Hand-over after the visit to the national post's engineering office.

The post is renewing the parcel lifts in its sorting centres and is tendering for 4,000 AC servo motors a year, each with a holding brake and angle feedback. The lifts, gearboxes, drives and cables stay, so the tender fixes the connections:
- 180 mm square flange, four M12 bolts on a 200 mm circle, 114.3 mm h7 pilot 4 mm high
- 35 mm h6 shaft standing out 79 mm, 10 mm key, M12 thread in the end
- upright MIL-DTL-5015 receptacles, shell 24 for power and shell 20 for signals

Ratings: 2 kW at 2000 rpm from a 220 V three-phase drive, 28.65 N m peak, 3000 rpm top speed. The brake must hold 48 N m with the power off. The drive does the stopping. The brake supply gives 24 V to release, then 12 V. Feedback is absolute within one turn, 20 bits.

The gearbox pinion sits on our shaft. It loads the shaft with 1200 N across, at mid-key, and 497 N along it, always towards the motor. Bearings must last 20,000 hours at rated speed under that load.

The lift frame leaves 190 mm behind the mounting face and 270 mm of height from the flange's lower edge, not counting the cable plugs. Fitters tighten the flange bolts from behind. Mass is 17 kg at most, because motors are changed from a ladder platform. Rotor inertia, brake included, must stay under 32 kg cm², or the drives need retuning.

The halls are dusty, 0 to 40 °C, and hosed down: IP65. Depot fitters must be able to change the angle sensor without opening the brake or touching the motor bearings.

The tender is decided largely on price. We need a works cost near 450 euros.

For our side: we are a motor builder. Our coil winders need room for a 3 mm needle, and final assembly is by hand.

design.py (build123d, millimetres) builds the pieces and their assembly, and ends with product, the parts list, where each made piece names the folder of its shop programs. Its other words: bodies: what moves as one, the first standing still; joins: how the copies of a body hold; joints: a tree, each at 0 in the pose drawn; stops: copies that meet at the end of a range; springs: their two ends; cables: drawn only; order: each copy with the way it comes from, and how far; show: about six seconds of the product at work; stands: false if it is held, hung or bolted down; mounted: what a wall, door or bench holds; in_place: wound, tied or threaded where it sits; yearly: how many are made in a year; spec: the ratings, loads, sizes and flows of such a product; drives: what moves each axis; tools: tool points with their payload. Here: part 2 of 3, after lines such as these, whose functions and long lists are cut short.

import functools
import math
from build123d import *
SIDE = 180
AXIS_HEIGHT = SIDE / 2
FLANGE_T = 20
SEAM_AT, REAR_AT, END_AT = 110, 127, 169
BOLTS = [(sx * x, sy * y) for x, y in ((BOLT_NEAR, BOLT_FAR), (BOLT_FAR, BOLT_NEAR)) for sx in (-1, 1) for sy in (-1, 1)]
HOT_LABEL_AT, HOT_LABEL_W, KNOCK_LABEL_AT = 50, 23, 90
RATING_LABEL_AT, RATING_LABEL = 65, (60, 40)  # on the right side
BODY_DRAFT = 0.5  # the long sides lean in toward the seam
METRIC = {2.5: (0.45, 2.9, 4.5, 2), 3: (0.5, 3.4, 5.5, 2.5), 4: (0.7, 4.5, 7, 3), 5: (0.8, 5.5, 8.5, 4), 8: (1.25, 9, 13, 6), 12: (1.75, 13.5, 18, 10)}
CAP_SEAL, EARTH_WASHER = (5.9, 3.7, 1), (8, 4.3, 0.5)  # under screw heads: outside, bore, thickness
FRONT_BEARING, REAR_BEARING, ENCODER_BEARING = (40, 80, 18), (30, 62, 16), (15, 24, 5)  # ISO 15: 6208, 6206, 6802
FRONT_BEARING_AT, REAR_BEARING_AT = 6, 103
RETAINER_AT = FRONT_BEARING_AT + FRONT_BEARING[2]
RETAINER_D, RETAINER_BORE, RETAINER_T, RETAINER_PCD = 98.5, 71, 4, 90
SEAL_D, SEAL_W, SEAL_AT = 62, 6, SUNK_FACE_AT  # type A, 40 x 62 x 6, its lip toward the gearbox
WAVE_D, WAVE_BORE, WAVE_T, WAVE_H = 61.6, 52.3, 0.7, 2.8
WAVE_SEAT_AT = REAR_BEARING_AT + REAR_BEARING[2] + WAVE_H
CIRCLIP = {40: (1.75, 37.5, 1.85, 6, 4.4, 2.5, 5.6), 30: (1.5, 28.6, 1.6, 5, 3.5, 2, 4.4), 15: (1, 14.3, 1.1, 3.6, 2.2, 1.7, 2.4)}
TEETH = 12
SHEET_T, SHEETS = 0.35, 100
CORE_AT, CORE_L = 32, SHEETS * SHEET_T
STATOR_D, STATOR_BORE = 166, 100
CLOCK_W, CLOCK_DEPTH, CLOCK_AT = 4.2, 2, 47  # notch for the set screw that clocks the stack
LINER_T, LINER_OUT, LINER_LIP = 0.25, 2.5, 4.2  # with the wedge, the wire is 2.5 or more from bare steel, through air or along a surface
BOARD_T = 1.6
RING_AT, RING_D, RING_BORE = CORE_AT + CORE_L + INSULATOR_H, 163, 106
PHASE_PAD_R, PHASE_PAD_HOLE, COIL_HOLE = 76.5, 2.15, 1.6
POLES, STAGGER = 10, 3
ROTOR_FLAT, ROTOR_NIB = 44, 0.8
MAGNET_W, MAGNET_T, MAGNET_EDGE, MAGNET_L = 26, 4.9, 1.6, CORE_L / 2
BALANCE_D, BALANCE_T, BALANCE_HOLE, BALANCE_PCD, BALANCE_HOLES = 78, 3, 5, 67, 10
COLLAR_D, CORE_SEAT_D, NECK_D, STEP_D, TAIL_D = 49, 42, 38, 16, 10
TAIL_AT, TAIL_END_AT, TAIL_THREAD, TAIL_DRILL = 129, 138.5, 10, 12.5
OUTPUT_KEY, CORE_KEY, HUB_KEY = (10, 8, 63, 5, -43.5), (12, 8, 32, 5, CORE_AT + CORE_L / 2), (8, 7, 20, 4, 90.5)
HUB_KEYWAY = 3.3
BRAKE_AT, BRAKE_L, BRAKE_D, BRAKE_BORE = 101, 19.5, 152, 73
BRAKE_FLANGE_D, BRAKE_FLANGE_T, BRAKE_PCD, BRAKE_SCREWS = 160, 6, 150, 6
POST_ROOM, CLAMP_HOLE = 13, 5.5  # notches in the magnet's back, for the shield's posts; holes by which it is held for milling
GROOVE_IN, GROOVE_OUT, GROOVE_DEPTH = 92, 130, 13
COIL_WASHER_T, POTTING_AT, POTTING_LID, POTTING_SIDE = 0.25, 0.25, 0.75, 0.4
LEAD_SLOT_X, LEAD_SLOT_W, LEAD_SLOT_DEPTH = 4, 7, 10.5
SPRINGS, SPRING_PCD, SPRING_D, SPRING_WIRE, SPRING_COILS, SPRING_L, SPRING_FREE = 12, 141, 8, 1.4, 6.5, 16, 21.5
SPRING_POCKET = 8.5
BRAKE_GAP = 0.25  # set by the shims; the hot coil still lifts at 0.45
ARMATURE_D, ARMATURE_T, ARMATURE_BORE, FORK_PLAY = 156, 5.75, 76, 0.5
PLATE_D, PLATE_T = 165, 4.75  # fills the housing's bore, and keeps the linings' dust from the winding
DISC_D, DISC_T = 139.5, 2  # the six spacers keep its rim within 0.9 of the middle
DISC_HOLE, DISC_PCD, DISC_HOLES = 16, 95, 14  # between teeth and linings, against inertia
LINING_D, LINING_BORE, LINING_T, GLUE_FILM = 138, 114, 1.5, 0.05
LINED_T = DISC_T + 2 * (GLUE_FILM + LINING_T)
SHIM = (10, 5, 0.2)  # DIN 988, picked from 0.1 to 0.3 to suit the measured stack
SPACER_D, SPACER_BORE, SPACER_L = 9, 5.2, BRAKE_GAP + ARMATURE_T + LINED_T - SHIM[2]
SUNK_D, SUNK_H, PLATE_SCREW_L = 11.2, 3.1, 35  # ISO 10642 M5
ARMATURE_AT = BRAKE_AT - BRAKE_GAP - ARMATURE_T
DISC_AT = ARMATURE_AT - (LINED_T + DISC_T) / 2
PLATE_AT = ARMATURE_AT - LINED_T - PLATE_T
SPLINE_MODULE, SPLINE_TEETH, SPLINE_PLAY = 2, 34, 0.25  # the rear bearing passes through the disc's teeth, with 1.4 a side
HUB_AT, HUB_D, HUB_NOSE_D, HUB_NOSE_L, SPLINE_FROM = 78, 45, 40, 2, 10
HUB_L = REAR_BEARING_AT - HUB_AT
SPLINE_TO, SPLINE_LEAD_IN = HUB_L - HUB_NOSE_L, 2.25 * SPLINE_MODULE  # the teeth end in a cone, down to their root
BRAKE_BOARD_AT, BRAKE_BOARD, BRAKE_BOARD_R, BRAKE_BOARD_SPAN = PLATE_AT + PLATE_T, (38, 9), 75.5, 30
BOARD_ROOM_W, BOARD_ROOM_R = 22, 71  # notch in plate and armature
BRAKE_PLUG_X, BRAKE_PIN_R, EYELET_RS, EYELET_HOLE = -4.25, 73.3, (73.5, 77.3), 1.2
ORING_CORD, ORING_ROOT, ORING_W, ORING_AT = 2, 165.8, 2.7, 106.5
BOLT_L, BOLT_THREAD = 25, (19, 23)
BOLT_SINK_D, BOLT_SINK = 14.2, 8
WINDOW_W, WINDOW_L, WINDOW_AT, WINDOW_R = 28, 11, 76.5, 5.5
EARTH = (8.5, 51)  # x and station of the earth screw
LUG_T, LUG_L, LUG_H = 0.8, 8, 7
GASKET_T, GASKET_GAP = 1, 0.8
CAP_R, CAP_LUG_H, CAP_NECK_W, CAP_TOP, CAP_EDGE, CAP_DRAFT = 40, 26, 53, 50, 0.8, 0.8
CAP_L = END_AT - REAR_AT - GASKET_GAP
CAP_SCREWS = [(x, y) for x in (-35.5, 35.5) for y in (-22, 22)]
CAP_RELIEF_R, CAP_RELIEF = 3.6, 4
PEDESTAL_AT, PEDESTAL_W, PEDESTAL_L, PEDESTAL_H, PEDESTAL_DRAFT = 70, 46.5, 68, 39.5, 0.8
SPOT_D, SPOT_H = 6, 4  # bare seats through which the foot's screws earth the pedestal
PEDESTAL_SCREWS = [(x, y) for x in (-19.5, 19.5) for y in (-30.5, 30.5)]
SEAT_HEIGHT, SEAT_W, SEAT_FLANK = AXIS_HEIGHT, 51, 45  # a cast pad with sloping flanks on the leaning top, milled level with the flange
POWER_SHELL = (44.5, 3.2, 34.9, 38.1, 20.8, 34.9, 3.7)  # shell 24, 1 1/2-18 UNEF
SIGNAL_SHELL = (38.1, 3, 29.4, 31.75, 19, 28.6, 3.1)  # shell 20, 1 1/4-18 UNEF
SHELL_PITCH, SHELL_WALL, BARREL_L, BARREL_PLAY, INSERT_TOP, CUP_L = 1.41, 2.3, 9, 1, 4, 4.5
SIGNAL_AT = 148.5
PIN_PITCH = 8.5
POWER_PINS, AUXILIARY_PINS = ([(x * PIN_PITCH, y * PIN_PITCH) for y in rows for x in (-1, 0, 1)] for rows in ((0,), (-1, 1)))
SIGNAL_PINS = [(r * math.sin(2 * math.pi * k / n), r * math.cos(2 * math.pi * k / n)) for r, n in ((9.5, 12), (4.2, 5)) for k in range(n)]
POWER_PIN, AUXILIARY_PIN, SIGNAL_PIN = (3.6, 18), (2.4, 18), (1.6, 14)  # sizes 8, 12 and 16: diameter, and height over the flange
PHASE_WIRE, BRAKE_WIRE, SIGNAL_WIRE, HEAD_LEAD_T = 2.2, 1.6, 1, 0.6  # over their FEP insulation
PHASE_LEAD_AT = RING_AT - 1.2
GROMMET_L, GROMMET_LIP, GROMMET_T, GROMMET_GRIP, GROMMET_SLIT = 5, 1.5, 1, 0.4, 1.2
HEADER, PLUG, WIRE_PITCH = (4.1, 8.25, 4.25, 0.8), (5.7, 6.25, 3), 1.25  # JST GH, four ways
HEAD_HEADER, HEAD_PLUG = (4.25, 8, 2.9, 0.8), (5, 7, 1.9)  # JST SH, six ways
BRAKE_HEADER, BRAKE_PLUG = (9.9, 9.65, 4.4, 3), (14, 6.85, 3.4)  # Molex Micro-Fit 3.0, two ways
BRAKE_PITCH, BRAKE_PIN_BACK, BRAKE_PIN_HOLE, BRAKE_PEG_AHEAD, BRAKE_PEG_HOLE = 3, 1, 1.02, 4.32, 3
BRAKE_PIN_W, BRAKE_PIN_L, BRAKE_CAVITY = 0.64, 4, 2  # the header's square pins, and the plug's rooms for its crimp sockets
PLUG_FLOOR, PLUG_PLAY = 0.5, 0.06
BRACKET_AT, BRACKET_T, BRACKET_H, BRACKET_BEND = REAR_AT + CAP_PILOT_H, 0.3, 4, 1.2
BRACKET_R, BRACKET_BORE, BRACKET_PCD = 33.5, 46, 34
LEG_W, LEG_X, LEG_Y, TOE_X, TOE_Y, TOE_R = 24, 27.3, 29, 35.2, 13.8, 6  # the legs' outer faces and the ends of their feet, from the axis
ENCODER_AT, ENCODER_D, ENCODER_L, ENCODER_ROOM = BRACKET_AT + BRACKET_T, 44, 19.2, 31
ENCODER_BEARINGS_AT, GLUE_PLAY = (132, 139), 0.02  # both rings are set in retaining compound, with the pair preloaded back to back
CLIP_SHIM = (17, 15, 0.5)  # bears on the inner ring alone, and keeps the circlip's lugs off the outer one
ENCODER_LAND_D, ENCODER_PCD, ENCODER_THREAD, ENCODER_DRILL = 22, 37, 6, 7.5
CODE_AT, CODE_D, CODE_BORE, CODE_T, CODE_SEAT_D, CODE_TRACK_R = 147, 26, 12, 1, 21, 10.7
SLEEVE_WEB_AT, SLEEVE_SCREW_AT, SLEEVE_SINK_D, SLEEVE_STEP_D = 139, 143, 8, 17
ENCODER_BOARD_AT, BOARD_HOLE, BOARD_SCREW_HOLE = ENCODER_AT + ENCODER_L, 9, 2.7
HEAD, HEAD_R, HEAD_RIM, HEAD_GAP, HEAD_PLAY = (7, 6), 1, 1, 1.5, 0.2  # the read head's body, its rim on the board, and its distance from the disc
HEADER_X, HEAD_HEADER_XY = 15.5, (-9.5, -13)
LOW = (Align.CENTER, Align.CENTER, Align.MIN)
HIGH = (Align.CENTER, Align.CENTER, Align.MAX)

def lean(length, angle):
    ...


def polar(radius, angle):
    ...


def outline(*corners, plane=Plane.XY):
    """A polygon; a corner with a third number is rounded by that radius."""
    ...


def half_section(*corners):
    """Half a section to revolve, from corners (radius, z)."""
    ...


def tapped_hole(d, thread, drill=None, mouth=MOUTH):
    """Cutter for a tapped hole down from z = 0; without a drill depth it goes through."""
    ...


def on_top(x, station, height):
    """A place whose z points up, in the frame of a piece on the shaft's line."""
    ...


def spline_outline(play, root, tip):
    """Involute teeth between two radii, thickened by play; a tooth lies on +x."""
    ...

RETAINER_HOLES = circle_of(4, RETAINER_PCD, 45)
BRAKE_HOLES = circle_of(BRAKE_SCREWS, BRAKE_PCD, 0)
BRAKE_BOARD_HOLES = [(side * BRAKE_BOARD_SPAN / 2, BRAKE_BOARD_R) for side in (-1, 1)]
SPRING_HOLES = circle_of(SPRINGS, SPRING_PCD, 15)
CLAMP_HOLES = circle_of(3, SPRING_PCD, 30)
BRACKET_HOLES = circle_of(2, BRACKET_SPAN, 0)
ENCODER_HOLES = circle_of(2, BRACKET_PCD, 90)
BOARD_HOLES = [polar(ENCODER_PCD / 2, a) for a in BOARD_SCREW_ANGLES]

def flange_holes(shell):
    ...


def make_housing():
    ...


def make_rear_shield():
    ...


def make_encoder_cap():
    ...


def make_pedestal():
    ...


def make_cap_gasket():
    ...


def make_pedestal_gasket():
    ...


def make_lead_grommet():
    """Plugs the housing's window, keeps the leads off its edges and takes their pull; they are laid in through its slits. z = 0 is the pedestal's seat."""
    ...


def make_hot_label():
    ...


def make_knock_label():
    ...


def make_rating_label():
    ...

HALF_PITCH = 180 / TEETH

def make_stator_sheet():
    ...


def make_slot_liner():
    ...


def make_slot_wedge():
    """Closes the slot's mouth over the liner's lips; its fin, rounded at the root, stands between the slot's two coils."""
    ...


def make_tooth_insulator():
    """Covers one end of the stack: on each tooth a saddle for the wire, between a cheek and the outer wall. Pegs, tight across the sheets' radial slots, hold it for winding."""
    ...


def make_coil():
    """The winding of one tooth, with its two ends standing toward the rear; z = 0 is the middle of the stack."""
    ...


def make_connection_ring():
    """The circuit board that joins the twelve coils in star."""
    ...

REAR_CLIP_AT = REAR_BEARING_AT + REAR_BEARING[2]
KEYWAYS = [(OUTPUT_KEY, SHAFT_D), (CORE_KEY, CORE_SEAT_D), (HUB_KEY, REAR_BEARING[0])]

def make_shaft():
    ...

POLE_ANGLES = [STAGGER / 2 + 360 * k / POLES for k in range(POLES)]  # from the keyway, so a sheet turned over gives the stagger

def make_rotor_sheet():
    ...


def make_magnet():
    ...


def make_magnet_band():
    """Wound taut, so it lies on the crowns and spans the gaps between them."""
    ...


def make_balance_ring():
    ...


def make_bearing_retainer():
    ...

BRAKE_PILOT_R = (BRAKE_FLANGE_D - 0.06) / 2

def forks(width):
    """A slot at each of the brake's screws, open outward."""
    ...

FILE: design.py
def make_brake_body():
    """The magnet's iron; z = 0 is the face of its poles."""
    bore, rim = BRAKE_BORE / 2, BRAKE_D / 2
    with BuildPart() as body:
        revolve(half_section(
            (bore, 0), (BRAKE_PILOT_R, 0), (BRAKE_PILOT_R, BRAKE_FLANGE_T - 0.6), (BRAKE_PILOT_R - 0.6, BRAKE_FLANGE_T), (rim, BRAKE_FLANGE_T),
            (rim, BRAKE_L - 1), (rim - 1, BRAKE_L), (bore + 1, BRAKE_L), (bore, BRAKE_L - 1),
        ), Axis.Z)
        with BuildSketch():
            Circle(GROOVE_OUT / 2)
            Circle(GROOVE_IN / 2, mode=Mode.SUBTRACT)
        extrude(amount=GROOVE_DEPTH, mode=Mode.SUBTRACT)
        with Locations((LEAD_SLOT_X, (GROOVE_IN + GROOVE_OUT) / 4)):
            Box(LEAD_SLOT_W, BRAKE_FLANGE_D / 2, LEAD_SLOT_DEPTH, align=(Align.CENTER, Align.MIN, Align.MIN), mode=Mode.SUBTRACT)
        with Locations(*SPRING_HOLES):
            Cylinder(SPRING_POCKET / 2, SPRING_L - BRAKE_GAP, align=LOW, mode=Mode.SUBTRACT)
        with Locations(*BRAKE_HOLES):
            Hole(METRIC[5][1] / 2)
        with Locations(*CLAMP_HOLES):
            Hole(CLAMP_HOLE / 2)
        with BuildSketch(Plane.XY.offset(BRAKE_FLANGE_T)):
            add(forks(POST_ROOM))
        extrude(amount=BRAKE_L, mode=Mode.SUBTRACT)
    return body.part


def ring_of(outer, bore, length):
    with BuildPart() as ring:
        Cylinder(outer / 2, length, align=LOW)
        Hole(bore / 2)
    return ring.part


BRAKE_COIL_Z = POTTING_AT + POTTING_LID
BRAKE_COIL_L = GROOVE_DEPTH - COIL_WASHER_T - BRAKE_COIL_Z
BRAKE_COIL_D, BRAKE_COIL_BORE = GROOVE_OUT - 2 * POTTING_SIDE, GROOVE_IN + 2 * POTTING_SIDE


def make_brake_coil():
    """490 turns of 0.56 mm wire in 28 layers: 11.7 ohm and 49 W at 24 V, 12 W at the 12 V that hold it open.

    Hot and at 21.6 V they give 650 ampere-turns, which pull 2400 N across 0.25 and 1470 N across 0.45, against the springs' 1380 N.
    """
    return ring_of(BRAKE_COIL_D, BRAKE_COIL_BORE, BRAKE_COIL_L)


def make_coil_washer():
    """Keeps the wire off the groove's floor."""
    return ring_of(BRAKE_COIL_D, BRAKE_COIL_BORE, COIL_WASHER_T)


def make_potting():
    """Covers the coil, and fills the gaps to both walls of the groove."""
    with BuildPart() as potting:
        add(ring_of(GROOVE_OUT, GROOVE_IN, GROOVE_DEPTH - POTTING_AT))
        with Locations((0, 0, POTTING_LID)):
            add(ring_of(BRAKE_COIL_D, BRAKE_COIL_BORE, GROOVE_DEPTH), mode=Mode.SUBTRACT)
    return potting.part


def make_brake_spring():
    return ring_of(SPRING_D, SPRING_D - 2 * SPRING_WIRE, SPRING_L)


def notched_ring(diameter):
    """The armature's and the plate's outline, with room at the top for the brake's board."""
    with BuildSketch() as sketch:
        Circle(diameter / 2)
        Circle(ARMATURE_BORE / 2, mode=Mode.SUBTRACT)
        with Locations((0, BOARD_ROOM_R)):
            RectangleRounded(BOARD_ROOM_W, BOARD_ROOM_W, 2, align=(Align.CENTER, Align.MIN), mode=Mode.SUBTRACT)
    return sketch.sketch


def make_armature():
    """Its six forks slide on the spacers, which take the torque."""
    with BuildPart() as armature:
        extrude(notched_ring(ARMATURE_D), amount=ARMATURE_T)
        extrude(forks(SPACER_D + FORK_PLAY), amount=ARMATURE_T, mode=Mode.SUBTRACT)
    return armature.part


def make_brake_plate():
    with BuildPart() as plate:
        extrude(notched_ring(PLATE_D), amount=PLATE_T)
        with Locations(*[Location((x, y, 0), (180, 0, 0)) for x, y in BRAKE_HOLES]):
            CounterSinkHole(METRIC[5][1] / 2, SUNK_D / 2, counter_sink_angle=90)
        with Locations(*[(x, y, PLATE_T) for x, y in BRAKE_BOARD_HOLES]):
            add(tapped_hole(2.5, PLATE_T), mode=Mode.SUBTRACT)
    return plate.part


BRAKE_PINS = [(BRAKE_PLUG_X + side * BRAKE_PITCH / 2, BRAKE_PIN_R) for side in (-1, 1)]
EYELETS = [(LEAD_SLOT_X, radius) for radius in EYELET_RS]


def make_brake_board():
    """Joins the coil's ends to the header, which faces the housing's window, and carries their surge diode."""
    holes = {
        BOARD_SCREW_HOLE: BRAKE_BOARD_HOLES, BRAKE_PIN_HOLE: BRAKE_PINS, EYELET_HOLE: EYELETS, BRAKE_PEG_HOLE: [(BRAKE_PLUG_X, BRAKE_PIN_R + BRAKE_PEG_AHEAD)],
    }
    with BuildPart() as board:
        with BuildSketch():
            with Locations((0, BRAKE_BOARD_R)):
                RectangleRounded(*BRAKE_BOARD, 1.5)
            for hole, places in holes.items():
                with Locations(*places):
                    Circle(hole / 2, mode=Mode.SUBTRACT)
        extrude(amount=BOARD_T)
    return board.part


def make_brake_spacer():
    bore, rim = SPACER_BORE / 2, SPACER_D / 2
    with BuildPart() as spacer:
        revolve(half_section((bore, 0), (rim, 0), (rim, SPACER_L - 0.3), (rim - 0.3, SPACER_L), (bore, SPACER_L)), Axis.Z)
    return spacer.part


SPLINE_R = SPLINE_MODULE * SPLINE_TEETH / 2


def make_brake_disc():
    with BuildPart() as disc:
        Cylinder(DISC_D / 2, DISC_T, align=LOW)
        extrude(spline_outline(SPLINE_PLAY, SPLINE_R - 0.8 * SPLINE_MODULE, SPLINE_R + 1.2 * SPLINE_MODULE), amount=DISC_T, mode=Mode.SUBTRACT)
        with PolarLocations(DISC_PCD / 2, DISC_HOLES):
            Hole(DISC_HOLE / 2)
    return disc.part


def make_brake_lining():
    return ring_of(LINING_D, LINING_BORE, LINING_T)


HUB_BORE = REAR_BEARING[0] + 0.04
SPLINE_TIP = SPLINE_R + SPLINE_MODULE
SPLINE_ROOT = SPLINE_TIP - SPLINE_LEAD_IN


def make_brake_hub():
    bore, boss = HUB_BORE / 2, HUB_D / 2
    with BuildPart() as hub:
        revolve(half_section(
            (bore + 0.6, 0), (boss - 0.5, 0), (boss, 0.5), (boss, SPLINE_TO), (HUB_NOSE_D / 2, SPLINE_TO), (HUB_NOSE_D / 2, HUB_L), (bore, HUB_L), (bore, 0.6),
        ), Axis.Z)
        with BuildSketch(Plane.XY.offset(SPLINE_FROM)):
            add(spline_outline(0, SPLINE_ROOT, SPLINE_TIP))
            Circle(boss - 1, mode=Mode.SUBTRACT)
        extrude(amount=SPLINE_TO - SPLINE_FROM)
        # the cone lifts the disc to the middle before the shield's spigot enters
        revolve(half_section((SPLINE_ROOT - 1, SPLINE_TO + 1), (SPLINE_TIP + 1, SPLINE_TO - SPLINE_LEAD_IN - 1), (SPLINE_TIP + 1, SPLINE_TO + 1)), Axis.Z, mode=Mode.SUBTRACT)
        Box(HUB_KEY[0], REAR_BEARING[0] / 2 + HUB_KEYWAY, HUB_L, align=(Align.CENTER, Align.MIN, Align.MIN), mode=Mode.SUBTRACT)
    return hub.part


# ======== Encoder

ENCODER_LAND = (ENCODER_BEARINGS_AT[0] + ENCODER_BEARING[2], ENCODER_BEARINGS_AT[1])
ENCODER_FLOOR_AT = ENCODER_BEARINGS_AT[1] + ENCODER_BEARING[2]
ENCODER_SEAT_R = (ENCODER_BEARING[1] + GLUE_PLAY) / 2


def make_encoder_body():
    seat, rim = ENCODER_SEAT_R, ENCODER_D / 2
    front, back, floor = ENCODER_LAND[0] - ENCODER_AT, ENCODER_LAND[1] - ENCODER_AT, ENCODER_FLOOR_AT - ENCODER_AT
    with BuildPart() as body:
        revolve(half_section(
            (seat + 0.4, 0), (rim - 0.3, 0), (rim, 0.3), (rim, ENCODER_L - 0.3), (rim - 0.3, ENCODER_L), (ENCODER_ROOM / 2, ENCODER_L), (ENCODER_ROOM / 2, floor),
            (seat + 0.4, floor), (seat, floor - 0.4), (seat, back), (ENCODER_LAND_D / 2, back), (ENCODER_LAND_D / 2, front), (seat, front), (seat, 0.4),
        ), Axis.Z)
        with Locations(*[Location((x, y, 0), (180, 0, 0)) for x, y in ENCODER_HOLES], *[Location((x, y, ENCODER_L)) for x, y in BOARD_HOLES]):
            add(tapped_hole(2.5, ENCODER_THREAD, ENCODER_DRILL), mode=Mode.SUBTRACT)
    return body.part


SLEEVE_R = (ENCODER_BEARING[0] - GLUE_PLAY) / 2
CLIP_SHIM_AT = ENCODER_BEARINGS_AT[0] - CLIP_SHIM[2]
SLEEVE_CLIP_AT = CLIP_SHIM_AT - CIRCLIP[15][2]
SLEEVE_END_AT = CODE_AT + CODE_T
# The encoder's hub as (radius, station), from each end to the disc's seat
SLEEVE_FRONT = [(SLEEVE_R - 0.4, TAIL_AT), (SLEEVE_R, TAIL_AT + 0.6), (SLEEVE_R, ENCODER_FLOOR_AT), (SLEEVE_STEP_D / 2, ENCODER_FLOOR_AT), (SLEEVE_STEP_D / 2, ENCODER_FLOOR_AT + 1), (CODE_SEAT_D / 2, ENCODER_FLOOR_AT + 1)]
SLEEVE_REAR = [(CODE_BORE / 2 - 0.33, SLEEVE_END_AT), (CODE_BORE / 2 - 0.03, SLEEVE_END_AT - 0.3), (CODE_BORE / 2 - 0.03, CODE_AT), (CODE_SEAT_D / 2, CODE_AT)]


def make_encoder_hub():
    hole = METRIC[4][1] / 2
    inside = [
        (SLEEVE_SINK_D / 2, SLEEVE_END_AT), (SLEEVE_SINK_D / 2, SLEEVE_SCREW_AT), (hole, SLEEVE_SCREW_AT), (hole, SLEEVE_WEB_AT),
        (TAIL_D / 2, SLEEVE_WEB_AT), (TAIL_D / 2, TAIL_AT + 0.5), (TAIL_D / 2 + 0.5, TAIL_AT),
    ]
    with BuildPart() as hub:
        revolve(half_section(*[(r, s - TAIL_AT) for r, s in (*SLEEVE_FRONT, *SLEEVE_REAR[::-1], *inside)]), Axis.Z)
        with BuildSketch(Plane.XZ):
            with Locations((CIRCLIP[15][1] / 2, SLEEVE_CLIP_AT - TAIL_AT)):
                Rectangle(1, CIRCLIP[15][2], align=Align.MIN)
        revolve(axis=Axis.Z, mode=Mode.SUBTRACT)
    return hub.part


def make_code_disc():
    """Centred on the turning hub under a microscope while its glue sets."""
    return ring_of(CODE_D, CODE_BORE, CODE_T)


def bracket_ring():
    """The bracket's flat middle, up to its four bends."""
    with BuildSketch() as sketch:
        Circle(BRACKET_R)
        Rectangle(*(2 * (leg - BRACKET_T - BRACKET_BEND) for leg in (LEG_X, LEG_Y)), mode=Mode.INTERSECT)
        Circle(BRACKET_BORE / 2, mode=Mode.SUBTRACT)
    return sketch.sketch


def make_encoder_bracket():
    """A ring on four leaf legs: two stand on the shield and give along x, two carry the encoder and give along y.

    250 N/mm across the shaft at most, so 0.04 of run-out puts 10 N on the encoder's bearings; 8 N/mm along it, 360 N m/rad in twist.
    """
    t, top, inner, outer = BRACKET_T, BRACKET_H, BRACKET_BEND, BRACKET_BEND + BRACKET_T
    outward_foot = [(LEG_X, t, inner), (TOE_X, t), (TOE_X, 0), (LEG_X - t, 0, outer)]
    inward_foot = [(LEG_Y, 0, outer), (TOE_Y, 0), (TOE_Y, t), (LEG_Y - t, t, inner)]
    with BuildPart() as bracket:
        with BuildSketch(Plane.XY.offset(top - t)):
            add(bracket_ring())
        extrude(amount=t)
        for plane, leg, foot in ((Plane.XZ, LEG_X, outward_foot), (Plane.YZ, LEG_Y, inward_foot)):
            root = leg - outer - 1
            with BuildSketch(plane):
                add(outline((root, top), (leg, top, outer), *foot, (leg - t, top - t, inner), (root, top - t)))
                mirror(about=Plane.YZ)
            extrude(amount=LEG_W / 2, both=True)
        fillet([edge for edge in bracket.edges().filter_by(Axis.Z) if edge.center().Z < t], TOE_R)
        for d, places in ((3, BRACKET_HOLES), (2.5, ENCODER_HOLES)):
            with Locations(*places):
                Cylinder(METRIC[d][1] / 2, t, align=LOW, mode=Mode.SUBTRACT)
    return bracket.part


def make_encoder_board():
    """The read head looks through its window at the disc; processor, regulator and RS-485 driver lie on the back."""
    with BuildPart() as board:
        with BuildSketch():
            Circle(ENCODER_D / 2)
            Circle(BOARD_HOLE / 2, mode=Mode.SUBTRACT)  # the key for the centre screw passes here
            with Locations((0, -CODE_TRACK_R)):
                RectangleRounded(*(size + HEAD_PLAY for size in HEAD), HEAD_R, mode=Mode.SUBTRACT)
        extrude(amount=BOARD_T)
        with Locations(*BOARD_HOLES):
            Hole(BOARD_SCREW_HOLE / 2)
    return board.part


def make_read_head():
    """Set over the disc's track by its own signal while its glue cures; z = 0 is the board's back."""
    with BuildPart() as head:
        for grow, amount in ((0, CODE_AT + CODE_T + HEAD_GAP - ENCODER_BOARD_AT - BOARD_T), (HEAD_RIM, HEAD_RIM)):
            with BuildSketch():
                RectangleRounded(*(size + 2 * grow for size in HEAD), HEAD_R)
            extrude(amount=amount)
    return head.part


def header_shell(size, plug):
    """Its mouth faces +x; the groove in its roof keys the plug."""
    along = (Align.MIN, Align.CENTER, Align.MIN)
    with BuildPart() as header:
        Box(*size[:3], align=along)
        with Locations((size[3], 0, PLUG_FLOOR - PLUG_PLAY / 2)):
            Box(size[0], plug[1] + PLUG_PLAY, plug[2] + PLUG_PLAY, align=along, mode=Mode.SUBTRACT)
            Box(size[0], 2.1, size[2], align=along, mode=Mode.SUBTRACT)
    return header.part


def plug_shell(header, size):
    """As it lies in its header."""
    with BuildPart() as plug:
        with Locations((header[3], 0, PLUG_FLOOR)):
            Box(*size, align=(Align.MIN, Align.CENTER, Align.MIN))
            Box(size[0], 2, size[2] + 1, align=(Align.MIN, Align.CENTER, Align.MIN))
    return plug.part


BRAKE_WAYS = [(BRAKE_HEADER[3], side * BRAKE_PITCH / 2, BRAKE_HEADER[2] / 2) for side in (-1, 1)]


def make_brake_plug():
    with BuildPart() as plug:
        add(plug_shell(BRAKE_HEADER, BRAKE_PLUG))
        with Locations(*BRAKE_WAYS):
            Box(BRAKE_PLUG[0], BRAKE_CAVITY, BRAKE_CAVITY, align=(Align.MIN, Align.CENTER, Align.CENTER), mode=Mode.SUBTRACT)
    return plug.part


def make_header_pin():
    """Square wire, from the header's mouth back and down through the board."""
    half, level, tip, tail = BRAKE_PIN_W / 2, BRAKE_HEADER[2] / 2, BRAKE_HEADER[3] + BRAKE_PIN_L, -2 * BOARD_T
    back, front = BRAKE_PIN_BACK - half, BRAKE_PIN_BACK + half
    with BuildPart() as pin:
        extrude(outline((back, tail), (front, tail), (front, level - half), (tip, level - half), (tip, level + half), (back, level + half), plane=Plane.XZ), amount=half, both=True)
    return pin.part


def make_brake_header():
    """Moulded round its two pins; a peg locates it in the board."""
    pin = make_header_pin()
    with BuildPart() as header:
        add(header_shell(BRAKE_HEADER, BRAKE_PLUG))
        with Locations(*[(0, y) for _, y, _ in BRAKE_WAYS]):
            add(pin, mode=Mode.SUBTRACT)
        with Locations((BRAKE_PIN_BACK + BRAKE_PEG_AHEAD, 0)):
            Cylinder(BRAKE_PEG_HOLE / 2 - 0.05, 2 * BOARD_T, align=HIGH)
    return header.part


# ======== Receptacles and other bought parts


def receptacle_shell(shell):
    """z = 0 is the underside of the flange."""
    side, thick, _, thread, high, barrel, hole = shell
    crest, root, top = thread / 2, thread / 2 - 0.8, thick + high
    turns = range(int((high - 5) / SHELL_PITCH))
    ridges = [(r, thick + 3 + (k + f) * SHELL_PITCH) for k in turns for r, f in ((root, 0.1), (crest, 0.45), (crest, 0.6), (root, 0.95))]
    with BuildPart() as part:
        with BuildSketch():
            RectangleRounded(side, side, 4)
            with Locations(*flange_holes(shell)):
                Circle(hole / 2, mode=Mode.SUBTRACT)
        extrude(amount=thick)
        fillet(part.faces().sort_by(Axis.Z)[-1].outer_wire().edges(), 1)
        revolve(half_section((0, -BARREL_L), (barrel / 2, -BARREL_L), (barrel / 2, 0), (root, 0), *ridges, (root, top - 0.4), (root - 0.4, top), (0, top)), Axis.Z)
        Hole(barrel / 2 - 1.5)
        with Locations((0, 0, thick + INSERT_TOP)):
            Cylinder(crest - SHELL_WALL, high, align=LOW, mode=Mode.SUBTRACT)
            with Locations((0, SHELL_WALL - crest, 0)):
                Box(2.4, 2.2, high - INSERT_TOP - 1.5, align=LOW)  # polarising key
    return part.part


def receptacle_insert(shell, *contacts):
    with BuildPart() as insert:
        with BuildSketch(Plane.XY.offset(-BARREL_L)):
            Circle(shell[5] / 2 - 1.5)
            for places, pin in contacts:
                with Locations(*places):
                    Circle(pin[0] / 2, mode=Mode.SUBTRACT)
        extrude(amount=BARREL_L + shell[1] + INSERT_TOP)
    return insert.part


def receptacle_pin(shell, pin):
    r, top = pin[0] / 2, shell[1] + pin[1]
    with BuildPart() as contact:
        revolve(half_section((0, -BARREL_L - CUP_L), (r + 0.3, -BARREL_L - CUP_L), (r + 0.3, -BARREL_L), (r, -BARREL_L), (r, top, 0.8 * r), (0, top)), Axis.Z)
    return contact.part


def receptacle_gasket(shell):
    with BuildPart() as gasket:
        with BuildSketch():
            RectangleRounded(shell[0], shell[0], 4)
            Circle((shell[5] + BARREL_PLAY) / 2, mode=Mode.SUBTRACT)
            with Locations(*flange_holes(shell)):
                Circle(METRIC[3][1] / 2, mode=Mode.SUBTRACT)
        extrude(amount=GASKET_T)
    return gasket.part


def make_earth_lug():
    """A ring tongue whose barrel stands up."""
    with BuildPart() as lug:
        with BuildSketch():
            Circle(4.25)
            Rectangle(3.4, LUG_L, align=(Align.CENTER, Align.MAX))
            Circle(2.15, mode=Mode.SUBTRACT)
        extrude(amount=LUG_T)
        with Locations((0, -LUG_L)):
            Cylinder(2, LUG_H, align=LOW)
    return lug.part


def inner_ring(size):
    bore, wide, edge, room = size[0] / 2, size[2], size[2] / 18, size[1] - size[0]
    land = bore + 0.16 * room
    with BuildPart() as ring:
        revolve(half_section((bore + edge, 0), (land, 0), (land, wide), (bore + edge, wide), (bore, wide - edge), (bore, edge)), Axis.Z)
        with Locations((0, 0, wide / 2)):
            Torus(bore + room / 4, 0.15 * room + 0.01, mode=Mode.SUBTRACT)  # raceway
    return ring.part


def outer_ring(size):
    """With its balls and both seals, as one."""
    rim, wide, edge, room = size[1] / 2, size[2], size[2] / 18, size[1] - size[0]
    land, lip = rim - 0.16 * room, size[0] / 2 + 0.16 * room + 0.05
    seal = [(land, 0), (land, edge / 2), (lip, edge / 2), (lip, 1.5 * edge), (land, 1.5 * edge)]
    with BuildPart() as ring:
        revolve(half_section(*seal, *[(r, wide - z) for r, z in seal[::-1]], (rim - edge, wide), (rim, wide - edge), (rim, edge), (rim - edge, 0)), Axis.Z)
        with Locations((0, 0, wide / 2)):
            Torus(rim - room / 4, 0.15 * room)  # the row of balls
    return ring.part


def make_shaft_seal():
    r, room, w = FRONT_BEARING[0] / 2, (SEAL_D - FRONT_BEARING[0]) / 2, SEAL_W
    case = [(0.93, 0), (1, 0.1), (1, 0.9), (0.93, 1), (0.76, 1), (0.72, 0.95), (0.72, 0.28)]
    lip = [(0.3, 0.28), (0.25, 0.42), (0.3, 0.56), (0.3, 0.76), (0.36, 0.8), (0.36, 0.88), (0.3, 0.95), (0.23, 0.95), (0, 0.72), (0.205, 0.28), (0.22, 0)]
    with BuildPart() as seal:
        revolve(half_section(*[(r + a * room, b * w) for a, b in case], *[(r + a * w, b * w) for a, b in lip]), Axis.Z)
        with Locations((0, 0, 0.66 * w)):
            Torus(r + 0.34 * w, 0.07 * w)  # garter spring
    return seal.part


def make_wave_spring():
    wave = (WAVE_H - WAVE_T) / 2
    rims = [Edge.make_spline([(*polar(d / 2, a), wave + wave * math.cos(math.radians(3 * a))) for a in range(0, 360, 10)], periodic=True) for d in (WAVE_BORE, WAVE_D)]
    with BuildPart() as spring:
        extrude(Face.make_surface_from_curves(*rims), amount=WAVE_T, dir=(0, 0, 1))
    return spring.part


def make_o_ring():
    with BuildPart() as ring:
        Torus((ORING_ROOT + ORING_CORD) / 2, ORING_CORD / 2)
    return ring.part


def circlip(size):
    thick, groove, _, lug, back, hole, gap = CIRCLIP[size]
    inner, across = groove / 2, gap / 2 + hole
    with BuildPart() as clip:
        with BuildSketch():
            with Locations((0, 0.2 * back)):
                Circle(inner + 0.8 * back)
            with Locations((-across, -0.6 * inner), (across, -0.6 * inner)):
                Rectangle(2 * hole, inner + lug, align=(Align.CENTER, Align.MAX))
            Circle(inner + lug, mode=Mode.INTERSECT)
            Circle(inner, mode=Mode.SUBTRACT)
            Rectangle(gap, inner + 2 * lug, align=(Align.CENTER, Align.MAX), mode=Mode.SUBTRACT)
            with Locations(*[(side * across, -math.sqrt((inner + lug - hole) ** 2 - across**2)) for side in (-1, 1)]):
                Circle(hole / 2, mode=Mode.SUBTRACT)
        extrude(amount=thick)
    return clip.part


def parallel_key(size):
    with BuildPart() as key:
        with BuildSketch():
            SlotOverall(size[2], size[0])
        extrude(amount=size[1])
        chamfer(key.edges().group_by(Axis.Z)[0] + key.edges().group_by(Axis.Z)[-1], 0.4)
    return key.part


def hexagon(d, top, depth):
    with BuildPart(mode=Mode.PRIVATE) as socket:
        with BuildSketch(Plane.XY.offset(top)):
            RegularPolygon(d / 2, 6, major_radius=False, rotation=30)
        extrude(amount=-depth)
    return socket.part


def cap_screw(d, length):
    """ISO 4762."""
    r, head, tip = d / 2, METRIC[d][2] / 2, min(0.12 * d, 0.6)
    with BuildPart() as screw:
        revolve(half_section((0, -length), (r - tip, -length), (r, tip - length), (r, 0), (head, 0), (head, 0.9 * d), (head - 0.08 * d, d), (0, d)), Axis.Z)
        add(hexagon(METRIC[d][3], d, 0.55 * d), mode=Mode.SUBTRACT)
    return screw.part


def make_plate_screw():
    """ISO 10642 M5."""
    with BuildPart() as screw:
        revolve(half_section((0, -PLATE_SCREW_L), (2, -PLATE_SCREW_L), (2.5, 0.5 - PLATE_SCREW_L), (2.5, -SUNK_H), (SUNK_D / 2, 0), (0, 0)), Axis.Z)
        add(hexagon(3, 0, 2.2), mode=Mode.SUBTRACT)
    return screw.part


def make_retainer_screw():
    """ISO 7380 M4 x 12."""
    with BuildPart() as screw:
        revolve(half_section((0, -12), (1.55, -12), (2, -11.5), (2, 0), (3.8, 0), (3.8, 0.35), (3.3, 1.3, 3), (1.55, 2.2), (0, 2.2)), Axis.Z)
        add(hexagon(2.5, 2.2, 1.3), mode=Mode.SUBTRACT)
    return screw.part


def make_set_screw():
    """ISO 4026 M4 x 8."""
    with BuildPart() as screw:
        revolve(half_section((0, -8), (1.5, -8), (2, -7.5), (2, 0), (0, 0)), Axis.Z)
        add(hexagon(2, 0, 2.2), mode=Mode.SUBTRACT)
    return screw.part


# ======== Places

LINE = Location((0, 0, AXIS_HEIGHT), (90, 0, 0))
OVER = Rot(0, 180, 0)
FOOT_Z = AXIS_HEIGHT + SEAT_HEIGHT + GASKET_GAP
POWER_Z = FOOT_Z + PEDESTAL_H + GASKET_GAP
SIGNAL_Z = AXIS_HEIGHT + CAP_TOP + GASKET_GAP
SQUEEZE = (GASKET_T - GASKET_GAP) / 2


def at(station, x=0, y=0, turn=0):
    return LINE * Location((x, y, station), (0, 0, turn))


def on_side(station, side):
    """On the left (-1) or right (1) wall of the housing."""
    return Location((side * (SIDE / 2 - lean(station - FLANGE_T, BODY_DRAFT)), -station, AXIS_HEIGHT), (0, 0, side * (90 - BODY_DRAFT))) * Rot(90, 0, 0)


def key_place(key, d):
    return LINE * on_top(0, key[4], d / 2 - key[3]) * Rot(0, 0, 90)


def point(x, y, station):
    return [x, -station, AXIS_HEIGHT + y]


TOOTH_ANGLES = [360 * k / TEETH for k in range(TEETH)]

if __name__ == "__main__":
    stator_sheet, rotor_sheet, liner, insulator, coil = make_stator_sheet(), make_rotor_sheet(), make_slot_liner(), make_tooth_insulator(), make_coil()
    wedge, magnet, band, balance_ring = make_slot_wedge(), make_magnet(), make_magnet_band(), make_balance_ring()
    spring, spacer, shim, lining, plate_screw = make_brake_spring(), make_brake_spacer(), ring_of(*SHIM), make_brake_lining(), make_plate_screw()
    power_pin, auxiliary_pin, signal_pin = receptacle_pin(POWER_SHELL, POWER_PIN), receptacle_pin(POWER_SHELL, AUXILIARY_PIN), receptacle_pin(SIGNAL_SHELL, SIGNAL_PIN)
    small_inner, small_outer, header_pin = inner_ring(ENCODER_BEARING), outer_ring(ENCODER_BEARING), make_header_pin()
    shield_bolt, retainer_screw, long_screw, cap_seal = cap_screw(8, BOLT_L), make_retainer_screw(), cap_screw(3, 45), ring_of(*CAP_SEAL)
    foot_screw, flange_screw, bracket_screw, encoder_screw = cap_screw(3, 10), cap_screw(3, 8), cap_screw(3, 5), cap_screw(2.5, 5)
    power, signal, foot = Pos(0, -PEDESTAL_AT, POWER_Z), Pos(0, -SIGNAL_AT, SIGNAL_Z), Pos(0, -PEDESTAL_AT, FOOT_Z)
    brake_socket = at(BRAKE_BOARD_AT + BOARD_T, BRAKE_PLUG_X, BRAKE_PIN_R - BRAKE_PIN_BACK, 90)

    signal_socket = at(ENCODER_BOARD_AT + BOARD_T, HEADER_X)
    head_socket = at(ENCODER_BOARD_AT + BOARD_T, *HEAD_HEADER_XY, 90) * Rot(0, -90, 0) * Pos(0, 0, -HEAD_HEADER[2] / 2)
    earth = Pos(EARTH[0], -EARTH[1], AXIS_HEIGHT + SEAT_HEIGHT)
    assembly = Compound(children=[
        at(0) * make_housing(),  # Housing-1
        at(SEAM_AT) * make_rear_shield(),  # Rear shield-1
        at(ORING_AT) * make_o_ring(),  # Shield O-ring-1
        *[at(REAR_AT - BOLT_SINK, x, y) * shield_bolt for x, y in BOLTS],  # Shield bolt
        on_side(HOT_LABEL_AT, -1) * make_hot_label(),  # Hot label-1
        on_side(KNOCK_LABEL_AT, -1) * make_knock_label(),  # Knock label-1
        on_side(RATING_LABEL_AT, 1) * make_rating_label(),  # Rating label-1
        *[at(CORE_AT + k * SHEET_T) * stator_sheet for k in range(SHEETS)],  # Stator sheet
        *[at(CORE_AT - LINER_OUT, turn=a + HALF_PITCH) * liner for a in TOOTH_ANGLES],  # Slot liner
        *[at(CORE_AT - LINER_OUT, turn=a + HALF_PITCH) * wedge for a in TOOTH_ANGLES],  # Slot wedge
        at(CORE_AT) * OVER * insulator,  # Tooth insulator-1
        at(CORE_AT + CORE_L) * insulator,  # Tooth insulator-2
        *[at(CORE_AT + CORE_L / 2, turn=a) * coil for a in TOOTH_ANGLES],  # Stator coil
        at(RING_AT) * make_connection_ring(),  # Connection ring-1
        LINE * on_top(0, CLOCK_AT, STATOR_D / 2 - CLOCK_DEPTH + 8) * make_set_screw(),  # Stator set screw-1
        at(0) * make_shaft(),  # Shaft-1
        key_place(*KEYWAYS[0]) * parallel_key(OUTPUT_KEY),  # Output key-1
        key_place(*KEYWAYS[1]) * parallel_key(CORE_KEY),  # Core key-1
        key_place(*KEYWAYS[2]) * parallel_key(HUB_KEY),  # Hub key-1
        *[at(CORE_AT + k * SHEET_T) * rotor_sheet for k in range(SHEETS // 2)],  # Rotor sheet
        *[at(CORE_AT + (k + 1) * SHEET_T) * OVER * rotor_sheet for k in range(SHEETS // 2, SHEETS)],  # Rotor sheet
        *[at(CORE_AT, turn=a) * Pos(0, ROTOR_FLAT) * magnet for a in POLE_ANGLES],  # Magnet
        *[at(CORE_AT + MAGNET_L, turn=a - STAGGER) * Pos(0, ROTOR_FLAT) * magnet for a in POLE_ANGLES],  # Magnet
        at(CORE_AT, turn=STAGGER / 2) * band,  # Magnet band-1
        at(CORE_AT + MAGNET_L, turn=-STAGGER / 2) * band,  # Magnet band-2
        *[at(station) * OVER * balance_ring for station in (CORE_AT, CORE_AT + CORE_L + BALANCE_T)],  # Balance ring
        at(FRONT_BEARING_AT) * inner_ring(FRONT_BEARING),  # Front bearing inner-1
        at(FRONT_BEARING_AT) * outer_ring(FRONT_BEARING),  # Front bearing outer-1
        at(FRONT_BEARING_AT - CIRCLIP[40][0]) * circlip(40),  # Front circlip-1
        at(RETAINER_AT) * make_bearing_retainer(),  # Bearing retainer-1
        *[at(RETAINER_AT + RETAINER_T, x, y) * retainer_screw for x, y in RETAINER_HOLES],  # Retainer screw
        at(SEAL_AT + SEAL_W) * OVER * make_shaft_seal(),  # Shaft seal-1
        at(REAR_BEARING_AT) * inner_ring(REAR_BEARING),  # Rear bearing inner-1
        at(REAR_BEARING_AT) * outer_ring(REAR_BEARING),  # Rear bearing outer-1
        at(REAR_CLIP_AT) * circlip(30),  # Rear circlip-1
        at(WAVE_SEAT_AT - WAVE_H) * make_wave_spring(),  # Wave spring-1
        at(BRAKE_AT) * make_brake_body(),  # Brake body-1
        at(BRAKE_AT + GROOVE_DEPTH - COIL_WASHER_T) * make_coil_washer(),  # Coil washer-1
        at(BRAKE_AT + BRAKE_COIL_Z) * make_brake_coil(),  # Brake coil-1
        at(BRAKE_AT + POTTING_AT) * make_potting(),  # Coil potting-1
        *[at(BRAKE_AT - BRAKE_GAP, x, y) * spring for x, y in SPRING_HOLES],  # Brake spring
        at(ARMATURE_AT) * make_armature(),  # Armature-1
        *[at(BRAKE_AT, x, y) * OVER * spacer for x, y in BRAKE_HOLES],  # Brake spacer
        *[at(PLATE_AT + PLATE_T, x, y) * shim for x, y in BRAKE_HOLES],  # Brake shim
        at(PLATE_AT) * make_brake_plate(),  # Brake plate-1
        *[at(PLATE_AT, x, y) * OVER * plate_screw for x, y in BRAKE_HOLES],  # Plate screw
        at(BRAKE_BOARD_AT) * make_brake_board(),  # Brake board-1
        *[at(BRAKE_BOARD_AT + BOARD_T, x, y) * encoder_screw for x, y in BRAKE_BOARD_HOLES],  # Board screw
        brake_socket * make_brake_header(),  # Brake header-1
        *[brake_socket * Pos(0, y) * header_pin for _, y, _ in BRAKE_WAYS],  # Brake contact
        brake_socket * make_brake_plug(),  # Brake plug-1
        at(HUB_AT) * make_brake_hub(),  # Brake hub-1
        at(DISC_AT) * make_brake_disc(),  # Brake disc-1
        *[at(station) * lining for station in (ARMATURE_AT - LINED_T, ARMATURE_AT - LINING_T)],  # Brake lining
        at(BRACKET_AT) * make_encoder_bracket(),  # Encoder bracket-1
        *[at(ENCODER_AT, x, y) * bracket_screw for x, y in BRACKET_HOLES],  # Bracket screw
        at(ENCODER_AT) * make_encoder_body(),  # Encoder body-1
        *[at(BRACKET_AT, x, y) * OVER * encoder_screw for x, y in ENCODER_HOLES],  # Encoder screw
        *[at(ENCODER_BOARD_AT + BOARD_T, x, y) * encoder_screw for x, y in BOARD_HOLES],  # Encoder screw
        *[at(station) * small_inner for station in ENCODER_BEARINGS_AT],  # Encoder bearing inner
        *[at(station) * small_outer for station in ENCODER_BEARINGS_AT],  # Encoder bearing outer
        at(TAIL_AT) * make_encoder_hub(),  # Encoder hub-1
        at(CLIP_SHIM_AT) * ring_of(*CLIP_SHIM),  # Encoder shim-1
        at(CLIP_SHIM_AT - CIRCLIP[15][0]) * circlip(15),  # Encoder circlip-1
        at(CODE_AT) * make_code_disc(),  # Code disc-1
        at(SLEEVE_SCREW_AT) * cap_screw(4, 12),  # Centre screw-1
        at(ENCODER_BOARD_AT) * make_encoder_board(),  # Encoder board-1
        at(ENCODER_BOARD_AT + BOARD_T, 0, -CODE_TRACK_R) * make_read_head(),  # Read head-1
        head_socket * header_shell(HEAD_HEADER, HEAD_PLUG),  # Head header-1
        head_socket * plug_shell(HEAD_HEADER, HEAD_PLUG),  # Head plug-1
        signal_socket * header_shell(HEADER, PLUG),  # Encoder header-1
        signal_socket * plug_shell(HEADER, PLUG),  # Encoder plug-1
        at(REAR_AT - SQUEEZE) * make_cap_gasket(),  # Cap gasket-1
        at(END_AT - CAP_L) * make_encoder_cap(),  # Encoder cap-1
        *[at(END_AT - CAP_RELIEF, x, y) * cap_seal for x, y in CAP_SCREWS],  # Cap seal
        *[at(END_AT - CAP_RELIEF + CAP_SEAL[2], x, y) * long_screw for x, y in CAP_SCREWS],  # Cap screw
        signal * Pos(0, 0, SQUEEZE - GASKET_T) * receptacle_gasket(SIGNAL_SHELL),  # Signal gasket-1
        signal * receptacle_shell(SIGNAL_SHELL),  # Signal receptacle-1
        signal * receptacle_insert(SIGNAL_SHELL, (SIGNAL_PINS, SIGNAL_PIN)),  # Signal insert-1
        *[signal * Pos(x, y) * signal_pin for x, y in SIGNAL_PINS],  # Signal contact
        foot * Pos(0, 0, SQUEEZE - GASKET_T) * make_pedestal_gasket(),  # Pedestal gasket-1
        foot * make_pedestal(),  # Pedestal-1
        power * Pos(0, 0, SQUEEZE - GASKET_T) * receptacle_gasket(POWER_SHELL),  # Power gasket-1
        power * receptacle_shell(POWER_SHELL),  # Power receptacle-1
        power * receptacle_insert(POWER_SHELL, (POWER_PINS, POWER_PIN), (AUXILIARY_PINS, AUXILIARY_PIN)),  # Power insert-1
        *[power * Pos(x, y) * power_pin for x, y in POWER_PINS],  # Power contact
        *[power * Pos(x, y) * auxiliary_pin for x, y in AUXILIARY_PINS],  # Auxiliary contact
        *[foot * Pos(x, y, SPOT_H) * foot_screw for x, y in PEDESTAL_SCREWS],  # Foot screw
        *[power * Pos(x, y, POWER_SHELL[1]) * flange_screw for x, y in flange_holes(POWER_SHELL)],  # Flange screw
        *[signal * Pos(x, y, SIGNAL_SHELL[1]) * flange_screw for x, y in flange_holes(SIGNAL_SHELL)],  # Flange screw
        earth * make_earth_lug(),  # Earth lug-1
        earth * Pos(0, 0, LUG_T) * ring_of(*EARTH_WASHER),  # Earth washer-1
        earth * Pos(0, 0, LUG_T + EARTH_WASHER[2]) * cap_screw(4, 6),  # Earth screw-1
        Pos(0, -WINDOW_AT, AXIS_HEIGHT + SEAT_HEIGHT) * make_lead_grommet(),  # Lead grommet-1
    ])


def copies(name, last, first=1):
    return [f"{name}-{k}" for k in range(first, last + 1)]


def made(name, material, finish, **more):
    return {name: {"folder": name.lower().replace(" ", "_"), "material": material, "finish": finish, **more}}


def bought(name, sold_as, material, finish, grams, **more):
    return {name: {"bought": sold_as, "material": material, "finish": finish, "grams": grams, **more}}


def bearing(name, sold_as, grams):
    return bought(f"{name} inner", sold_as, "bearing steel", "bright steel", 0.3 * grams) | bought(f"{name} outer", sold_as, "bearing steel", "bright steel", 0.7 * grams)


def receptacle(name, sold_as, shell, insert, contact):
    return (
        bought(f"{name} receptacle", sold_as, "aluminium", "#4c5a68 paint", shell)
        | bought(f"{name} insert", sold_as, "diallyl phthalate", "#2c3640 plastic", insert)
        | bought(f"{name} contact", sold_as, "brass, silver plated", "silver", contact)
    )


def screws(**sizes):
    return {name.replace("_", " "): {"bought": size, "finish": "zinc steel"} for name, size in sizes.items()}


BLACK = "#232323 paint"
POWER_RECEPTACLE = "box receptacle MS3102A24-11P, 500 V, 3 pins of 46 A and 6 of 23 A"
BRAKE_CONNECTOR = "Molex Micro-Fit 3.0 header 43650-0200, 2 ways, 600 V 5 A"
FORE, AFT, UP = [0, 1, 0], [0, -1, 0], [0, 0, 1]


def put(names, way, travel):
    return {"put": [names] if isinstance(names, str) else names, "from": list(way), "travel": travel}


def one_by_one(names, way, travel):
    return [put(name, way, travel) for name in names]


def outward(angle):
    x, y = polar(1, 90 + angle)
    return [x, 0, y]


def lead(d, colour, *way):
    """A wire through places (x, y, station), each with its heading in the same terms."""
    return {"d": d, "finish": f"{colour} plastic", "through": [["frame", point(*place), [x, -s, y]] for place, (x, y, s) in way]}


RISE, AHEAD, ASTERN = (0, 1, 0), (0, 0, -1), (0, 0, 1)
POWER_CUPS, SIGNAL_CUPS = (z - AXIS_HEIGHT - BARREL_L - CUP_L for z in (POWER_Z, SIGNAL_Z))
GROMMET_TOP, FRONT_ROW_AT = SEAT_HEIGHT + GROMMET_T, PEDESTAL_AT - PIN_PITCH
BOW_R = (POWER_CUPS - GROMMET_TOP) / 4  # each lead has a bow in the pedestal, which lets the receptacle out 25 mm for soldering


def phase_lead(x, colour):
    far = PHASE_LEAD_AT + BOW_R + 4
    return lead(
        PHASE_WIRE, colour, ((x, PHASE_PAD_R, PHASE_LEAD_AT), RISE), ((x, GROMMET_TOP, PHASE_LEAD_AT), RISE),
        ((x, GROMMET_TOP + BOW_R, PHASE_LEAD_AT + BOW_R), ASTERN), ((x, GROMMET_TOP + BOW_R, far), ASTERN), ((x, GROMMET_TOP + 2 * BOW_R, far + BOW_R), RISE),
        ((x, POWER_CUPS - BOW_R, far), AHEAD), ((x, POWER_CUPS - BOW_R, PEDESTAL_AT + BOW_R), AHEAD), ((x, POWER_CUPS, PEDESTAL_AT), RISE),
    )


def earth_lead():
    (x, station), top = EARTH, SEAT_HEIGHT + LUG_H
    turn = station + LUG_L - BOW_R
    return lead(
        PHASE_WIRE, "green", ((x, top, station + LUG_L), RISE), ((x, top + BOW_R, turn), AHEAD), ((0, (top + POWER_CUPS) / 2, turn - x), (-1, 0.3, 0)),
        ((-PIN_PITCH, POWER_CUPS - BOW_R, FRONT_ROW_AT - BOW_R), ASTERN), ((-PIN_PITCH, POWER_CUPS, FRONT_ROW_AT), RISE),
    )


def coil_lead(eyelet, colour):
    """From the brake's coil through the slot in its iron, and forward to the board."""
    (x, y), bend = eyelet, 5
    deep = BRAKE_AT + y - BOARD_ROOM_R + 2.5
    return lead(
        BRAKE_WIRE, colour, ((x, GROOVE_OUT / 2, deep), RISE), ((x, y - bend, deep), RISE), ((x, y, deep - bend), AHEAD), ((x, y, BRAKE_BOARD_AT + BOARD_T), AHEAD),
    )


def brake_lead(pin, contact, colour):
    x, tip, station = pin[0], BRAKE_PIN_R - BRAKE_PIN_BACK + BRAKE_HEADER[3] + BRAKE_PIN_L, BRAKE_BOARD_AT + BOARD_T + BRAKE_HEADER[2] / 2
    level = GROMMET_TOP + 2 * BOW_R
    return lead(
        BRAKE_WIRE, colour, ((x, tip, station), RISE), ((x, level - BOW_R, station), RISE), ((x, level, station - BOW_R), AHEAD),
        ((contact, level, FRONT_ROW_AT + BOW_R), AHEAD), ((contact, level + BOW_R, FRONT_ROW_AT), RISE), ((contact, POWER_CUPS, FRONT_ROW_AT), RISE),
    )


def head_lead():
    """The read head's flat lead, in a bow to its plug."""
    (x, y), back = HEAD_HEADER_XY, ENCODER_BOARD_AT + BOARD_T
    top, bow = back + HEAD_HEADER[3] + HEAD_PLUG[0], math.hypot(x, y + CODE_TRACK_R) / 2
    return lead(
        HEAD_LEAD_T, "grey", ((0, -CODE_TRACK_R, back + HEAD_RIM), ASTERN), ((0, -CODE_TRACK_R, top), ASTERN),
        ((x / 2, (y - CODE_TRACK_R) / 2, top + bow), (x, y + CODE_TRACK_R, 0)), ((x, y, top), AHEAD),
    )


def signal_lead(k, pin, colour):
    """From the plug under and round the encoder to a contact, so that the cap can be lifted clear to pull the plug."""
    start, level, y = HEADER_X + HEADER[3] + PLUG[0], ENCODER_BOARD_AT + BOARD_T + 2, (1.5 - k) * WIRE_PITCH
    loop, (x, along) = ENCODER_D / 2 + 7.5 + y, SIGNAL_PINS[pin]
    return lead(
        SIGNAL_WIRE, colour, ((start, y, level), (1, 0, 0)), *[((*polar(loop, a), level), (*polar(1, a - 90), 0)) for a in (-15, -70, -125, -180, -225)],
        ((x - 4, loop, SIGNAL_AT - along), (1, 0.3, 0)), ((x, SIGNAL_CUPS, SIGNAL_AT - along), RISE),
    )


STATOR_SHEETS, ROTOR_SHEETS = copies("Stator sheet", SHEETS), copies("Rotor sheet", SHEETS)
LINERS, WEDGES, COILS, INSULATORS = copies("Slot liner", TEETH), copies("Slot wedge", TEETH), copies("Stator coil", TEETH), copies("Tooth insulator", 2)
MAGNETS, BRAKE_SPRINGS = copies("Magnet", 2 * POLES), copies("Brake spring", SPRINGS)
DISC = ["Brake disc-1", "Brake lining-1", "Brake lining-2"]

product = {
    "name": "AC servo motor, 180 mm flange, 2 kW, with brake and encoder",
    "yearly": 4000,
    "pieces": {
        **made("Housing", "aluminium A356", BLACK),
        **made("Rear shield", "aluminium A356", BLACK),
        **made("Encoder cap", "aluminium A380", BLACK),
        **made("Pedestal", "aluminium A380", BLACK),
        **made("Cap gasket", "rubber NBR", "black rubber"),
        **made("Pedestal gasket", "rubber NBR", "black rubber"),
        **made("Lead grommet", "silicone", "#8a3a2c rubber"),
        **made("Hot label", "PET", "#d8c418 plastic"),
        **made("Knock label", "PET", "#d8323a plastic"),
        **made("Rating label", "PET", "#c4c6c8 plastic"),
        **made("Stator sheet", "electrical steel M270-35A", "steel"),
        **made("Slot liner", "PET", "#e8dfc0 plastic"),
        **made("Slot wedge", "PBT-GF30 V0", "#e4e0d4 plastic"),
        **made("Tooth insulator", "PBT-GF30 V0", "#e4e0d4 plastic"),
        **made("Connection ring", "FR4", "green"),
        **made("Shaft", "steel C45", "bright steel"),
        **made("Rotor sheet", "electrical steel M270-35A", "steel"),
        **made("Balance ring", "aluminium 6061-T6", "aluminium"),
        **made("Bearing retainer", "structural steel S355", "zinc steel"),
        **made("Brake body", "mild steel S235", "zinc steel"),
        **made("Coil washer", "PET", "#e8dfc0 plastic"),
        **made("Brake spring", "spring steel", "blackened steel"),
        **made("Armature", "mild steel S235", "blackened steel"),
        **made("Brake spacer", "free-cutting steel 11SMnPb30", "zinc steel"),
        **made("Brake plate", "mild steel S235", "blackened steel"),
        **made("Brake board", "FR4", "green"),
        **made("Brake hub", "steel C45", "blackened steel"),
        **made("Brake disc", "steel C45", "blackened steel"),
        **made("Brake lining", "bakelite", "#5a4634 plastic"),
        **made("Encoder bracket", "stainless spring steel 301", "stainless steel"),
        **made("Encoder body", "aluminium 6061-T6", "aluminium"),
        **made("Encoder hub", "stainless steel 303", "stainless steel"),
        **made("Encoder board", "FR4", "green"),
        **bought("Stator coil", "enamelled copper winding wire 1.25 mm, class 180, 38 turns", "copper", "copper", 58),
        **bought("Magnet", "neodymium loaf magnet N42SH 26 x 17.5 x 4.9", "neodymium", "nickel", 13),
        **bought("Magnet band", "aramid banding tape with epoxy, 0.3 mm", "aramid and epoxy", "#c8a83c plastic", 2.2),
        **bought("Brake coil", "enamelled copper winding wire 0.56 mm, class 180, 490 turns, self-bonded and taped, brake coil 24 V 49 W", "copper", "copper", 385),
        **bought("Coil potting", "epoxy potting resin, class F", "epoxy resin", "black plastic", 11),
        **bearing("Front bearing", "deep groove ball bearing 6208-2RS, 40 x 80 x 18", 370),
        **bearing("Rear bearing", "deep groove ball bearing 6206-2RS, 30 x 62 x 16", 200),
        **bearing("Encoder bearing", "deep groove ball bearing 6802-2Z, 15 x 24 x 5", 7),
        **bought("Shaft seal", "rotary shaft seal 40 x 62 x 6, type A, fkm", "rubber", "black rubber", 23),
        **bought("Wave spring", "wave spring washer for bearing 6206, 61.6 x 52.3 x 0.7, free 4.5, 120 N at 2.8", "spring steel", "bright steel", 4.6),
        **bought("Shield O-ring", "O-ring 165 x 2, NBR 70", "rubber NBR", "black rubber", 2),
        **bought("Front circlip", "shaft circlip DIN 471 40 x 1.75, groove 37.5 x 1.85", "spring steel", "blackened spring steel", 6, flexible=True),
        **bought("Rear circlip", "shaft circlip DIN 471 30 x 1.5, groove 28.6 x 1.6", "spring steel", "blackened spring steel", 3.3, flexible=True),
        **bought("Encoder circlip", "shaft circlip DIN 471 15 x 1, groove 14.3 x 1.1", "spring steel", "blackened spring steel", 0.7, flexible=True),
        **bought("Brake shim", "shim ring 5 x 10 x 0.2, steel, DIN 988", "steel", "bright steel", 0.09),
        **bought("Encoder shim", "shim ring for a bearing's inner ring, 15 x 17 x 0.5, steel", "steel", "bright steel", 0.2),
        **bought("Output key", "parallel key DIN6885 A 10 x 8 x 63, steel C45", "steel C45", "bright steel", 38),
        **bought("Core key", "parallel key DIN6885 A 12 x 8 x 32, steel C45", "steel C45", "bright steel", 22),
        **bought("Hub key", "parallel key DIN6885 A 8 x 7 x 20, steel C45", "steel C45", "bright steel", 8),
        **bought("Code disc", "encoder code disc 26 x 12 x 1, chrome on glass, 20 bit absolute", "glass", "chrome", 1),
        **bought("Read head", "reflective encoder read head for the 26 mm disc, 20 bit absolute, calibrated, SPI, 3.3 V 40 mA, 125 C, with flat lead", "epoxy resin", "black plastic", 0.4),
        **bought("Head header", "JST SH header BM06B-SRSS-TB, 6 ways, 50 V 1 A", "nylon", "white plastic", 0.1),
        **bought("Head plug", "JST SH plug SHR-06V-S, 6 ways, 50 V 1 A", "PBT", "white plastic", 0.1),
        **bought("Brake header", BRAKE_CONNECTOR, "LCP", "black plastic", 0.5),
        **bought("Brake contact", BRAKE_CONNECTOR, "brass, tinned", "tin", 0.04),
        **bought("Brake plug", "Molex Micro-Fit 3.0 plug 43645-0200, 2 ways, 600 V 5 A", "polyester", "black plastic", 0.5),
        **bought("Encoder header", "JST GH header SM04B-GHS-TB, 4 ways, 50 V 1 A", "nylon", "white plastic", 0.2),
        **bought("Encoder plug", "JST GH plug GHR-04V-S, 4 ways, 50 V 1 A", "PBT", "white plastic", 0.1),
        **receptacle("Power", POWER_RECEPTACLE, 36, 18, 3.2),
        **bought("Auxiliary contact", POWER_RECEPTACLE, "brass, silver plated", "silver", 1.5),
        **receptacle("Signal", "box receptacle MS3102A20-29P, 17 pins, 500 V 13 A", 25, 11, 0.5),
        **bought("Power gasket", "flange gasket for MIL-DTL-5015 shell 24", "rubber CR", "black rubber", 1.3),
        **bought("Signal gasket", "flange gasket for MIL-DTL-5015 shell 20", "rubber CR", "black rubber", 1.1),
        **bought("Earth lug", "crimp ring terminal M4, bent 90 degrees, 1.5-2.5 mm2", "copper, tinned", "tin", 0.8),
        **bought("Earth washer", "serrated lock washer DIN 6798 A M4, 4.3 x 8 x 0.5", "spring steel", "zinc steel", 0.2),
        **bought("Cap seal", "flat sealing ring DIN 7603 3.5 x 6 x 1, aluminium, for M3", "aluminium", "aluminium", 0.05),
        # all screws but the earth's go in with medium thread-locker, which has no join of its own
        **screws(
            Shield_bolt="ISO4762 M8x25", Plate_screw="ISO10642 M5x35", Retainer_screw="ISO7380 M4x12", Board_screw="ISO4762 M2.5x5",
            Centre_screw="ISO4762 M4x12", Earth_screw="ISO4762 M4x6", Stator_set_screw="ISO4026 M4x8", Cap_screw="ISO4762 M3x45",
            Foot_screw="ISO4762 M3x10", Flange_screw="ISO4762 M3x8", Bracket_screw="ISO4762 M3x5", Encoder_screw="ISO4762 M2.5x5",
        ),
    },
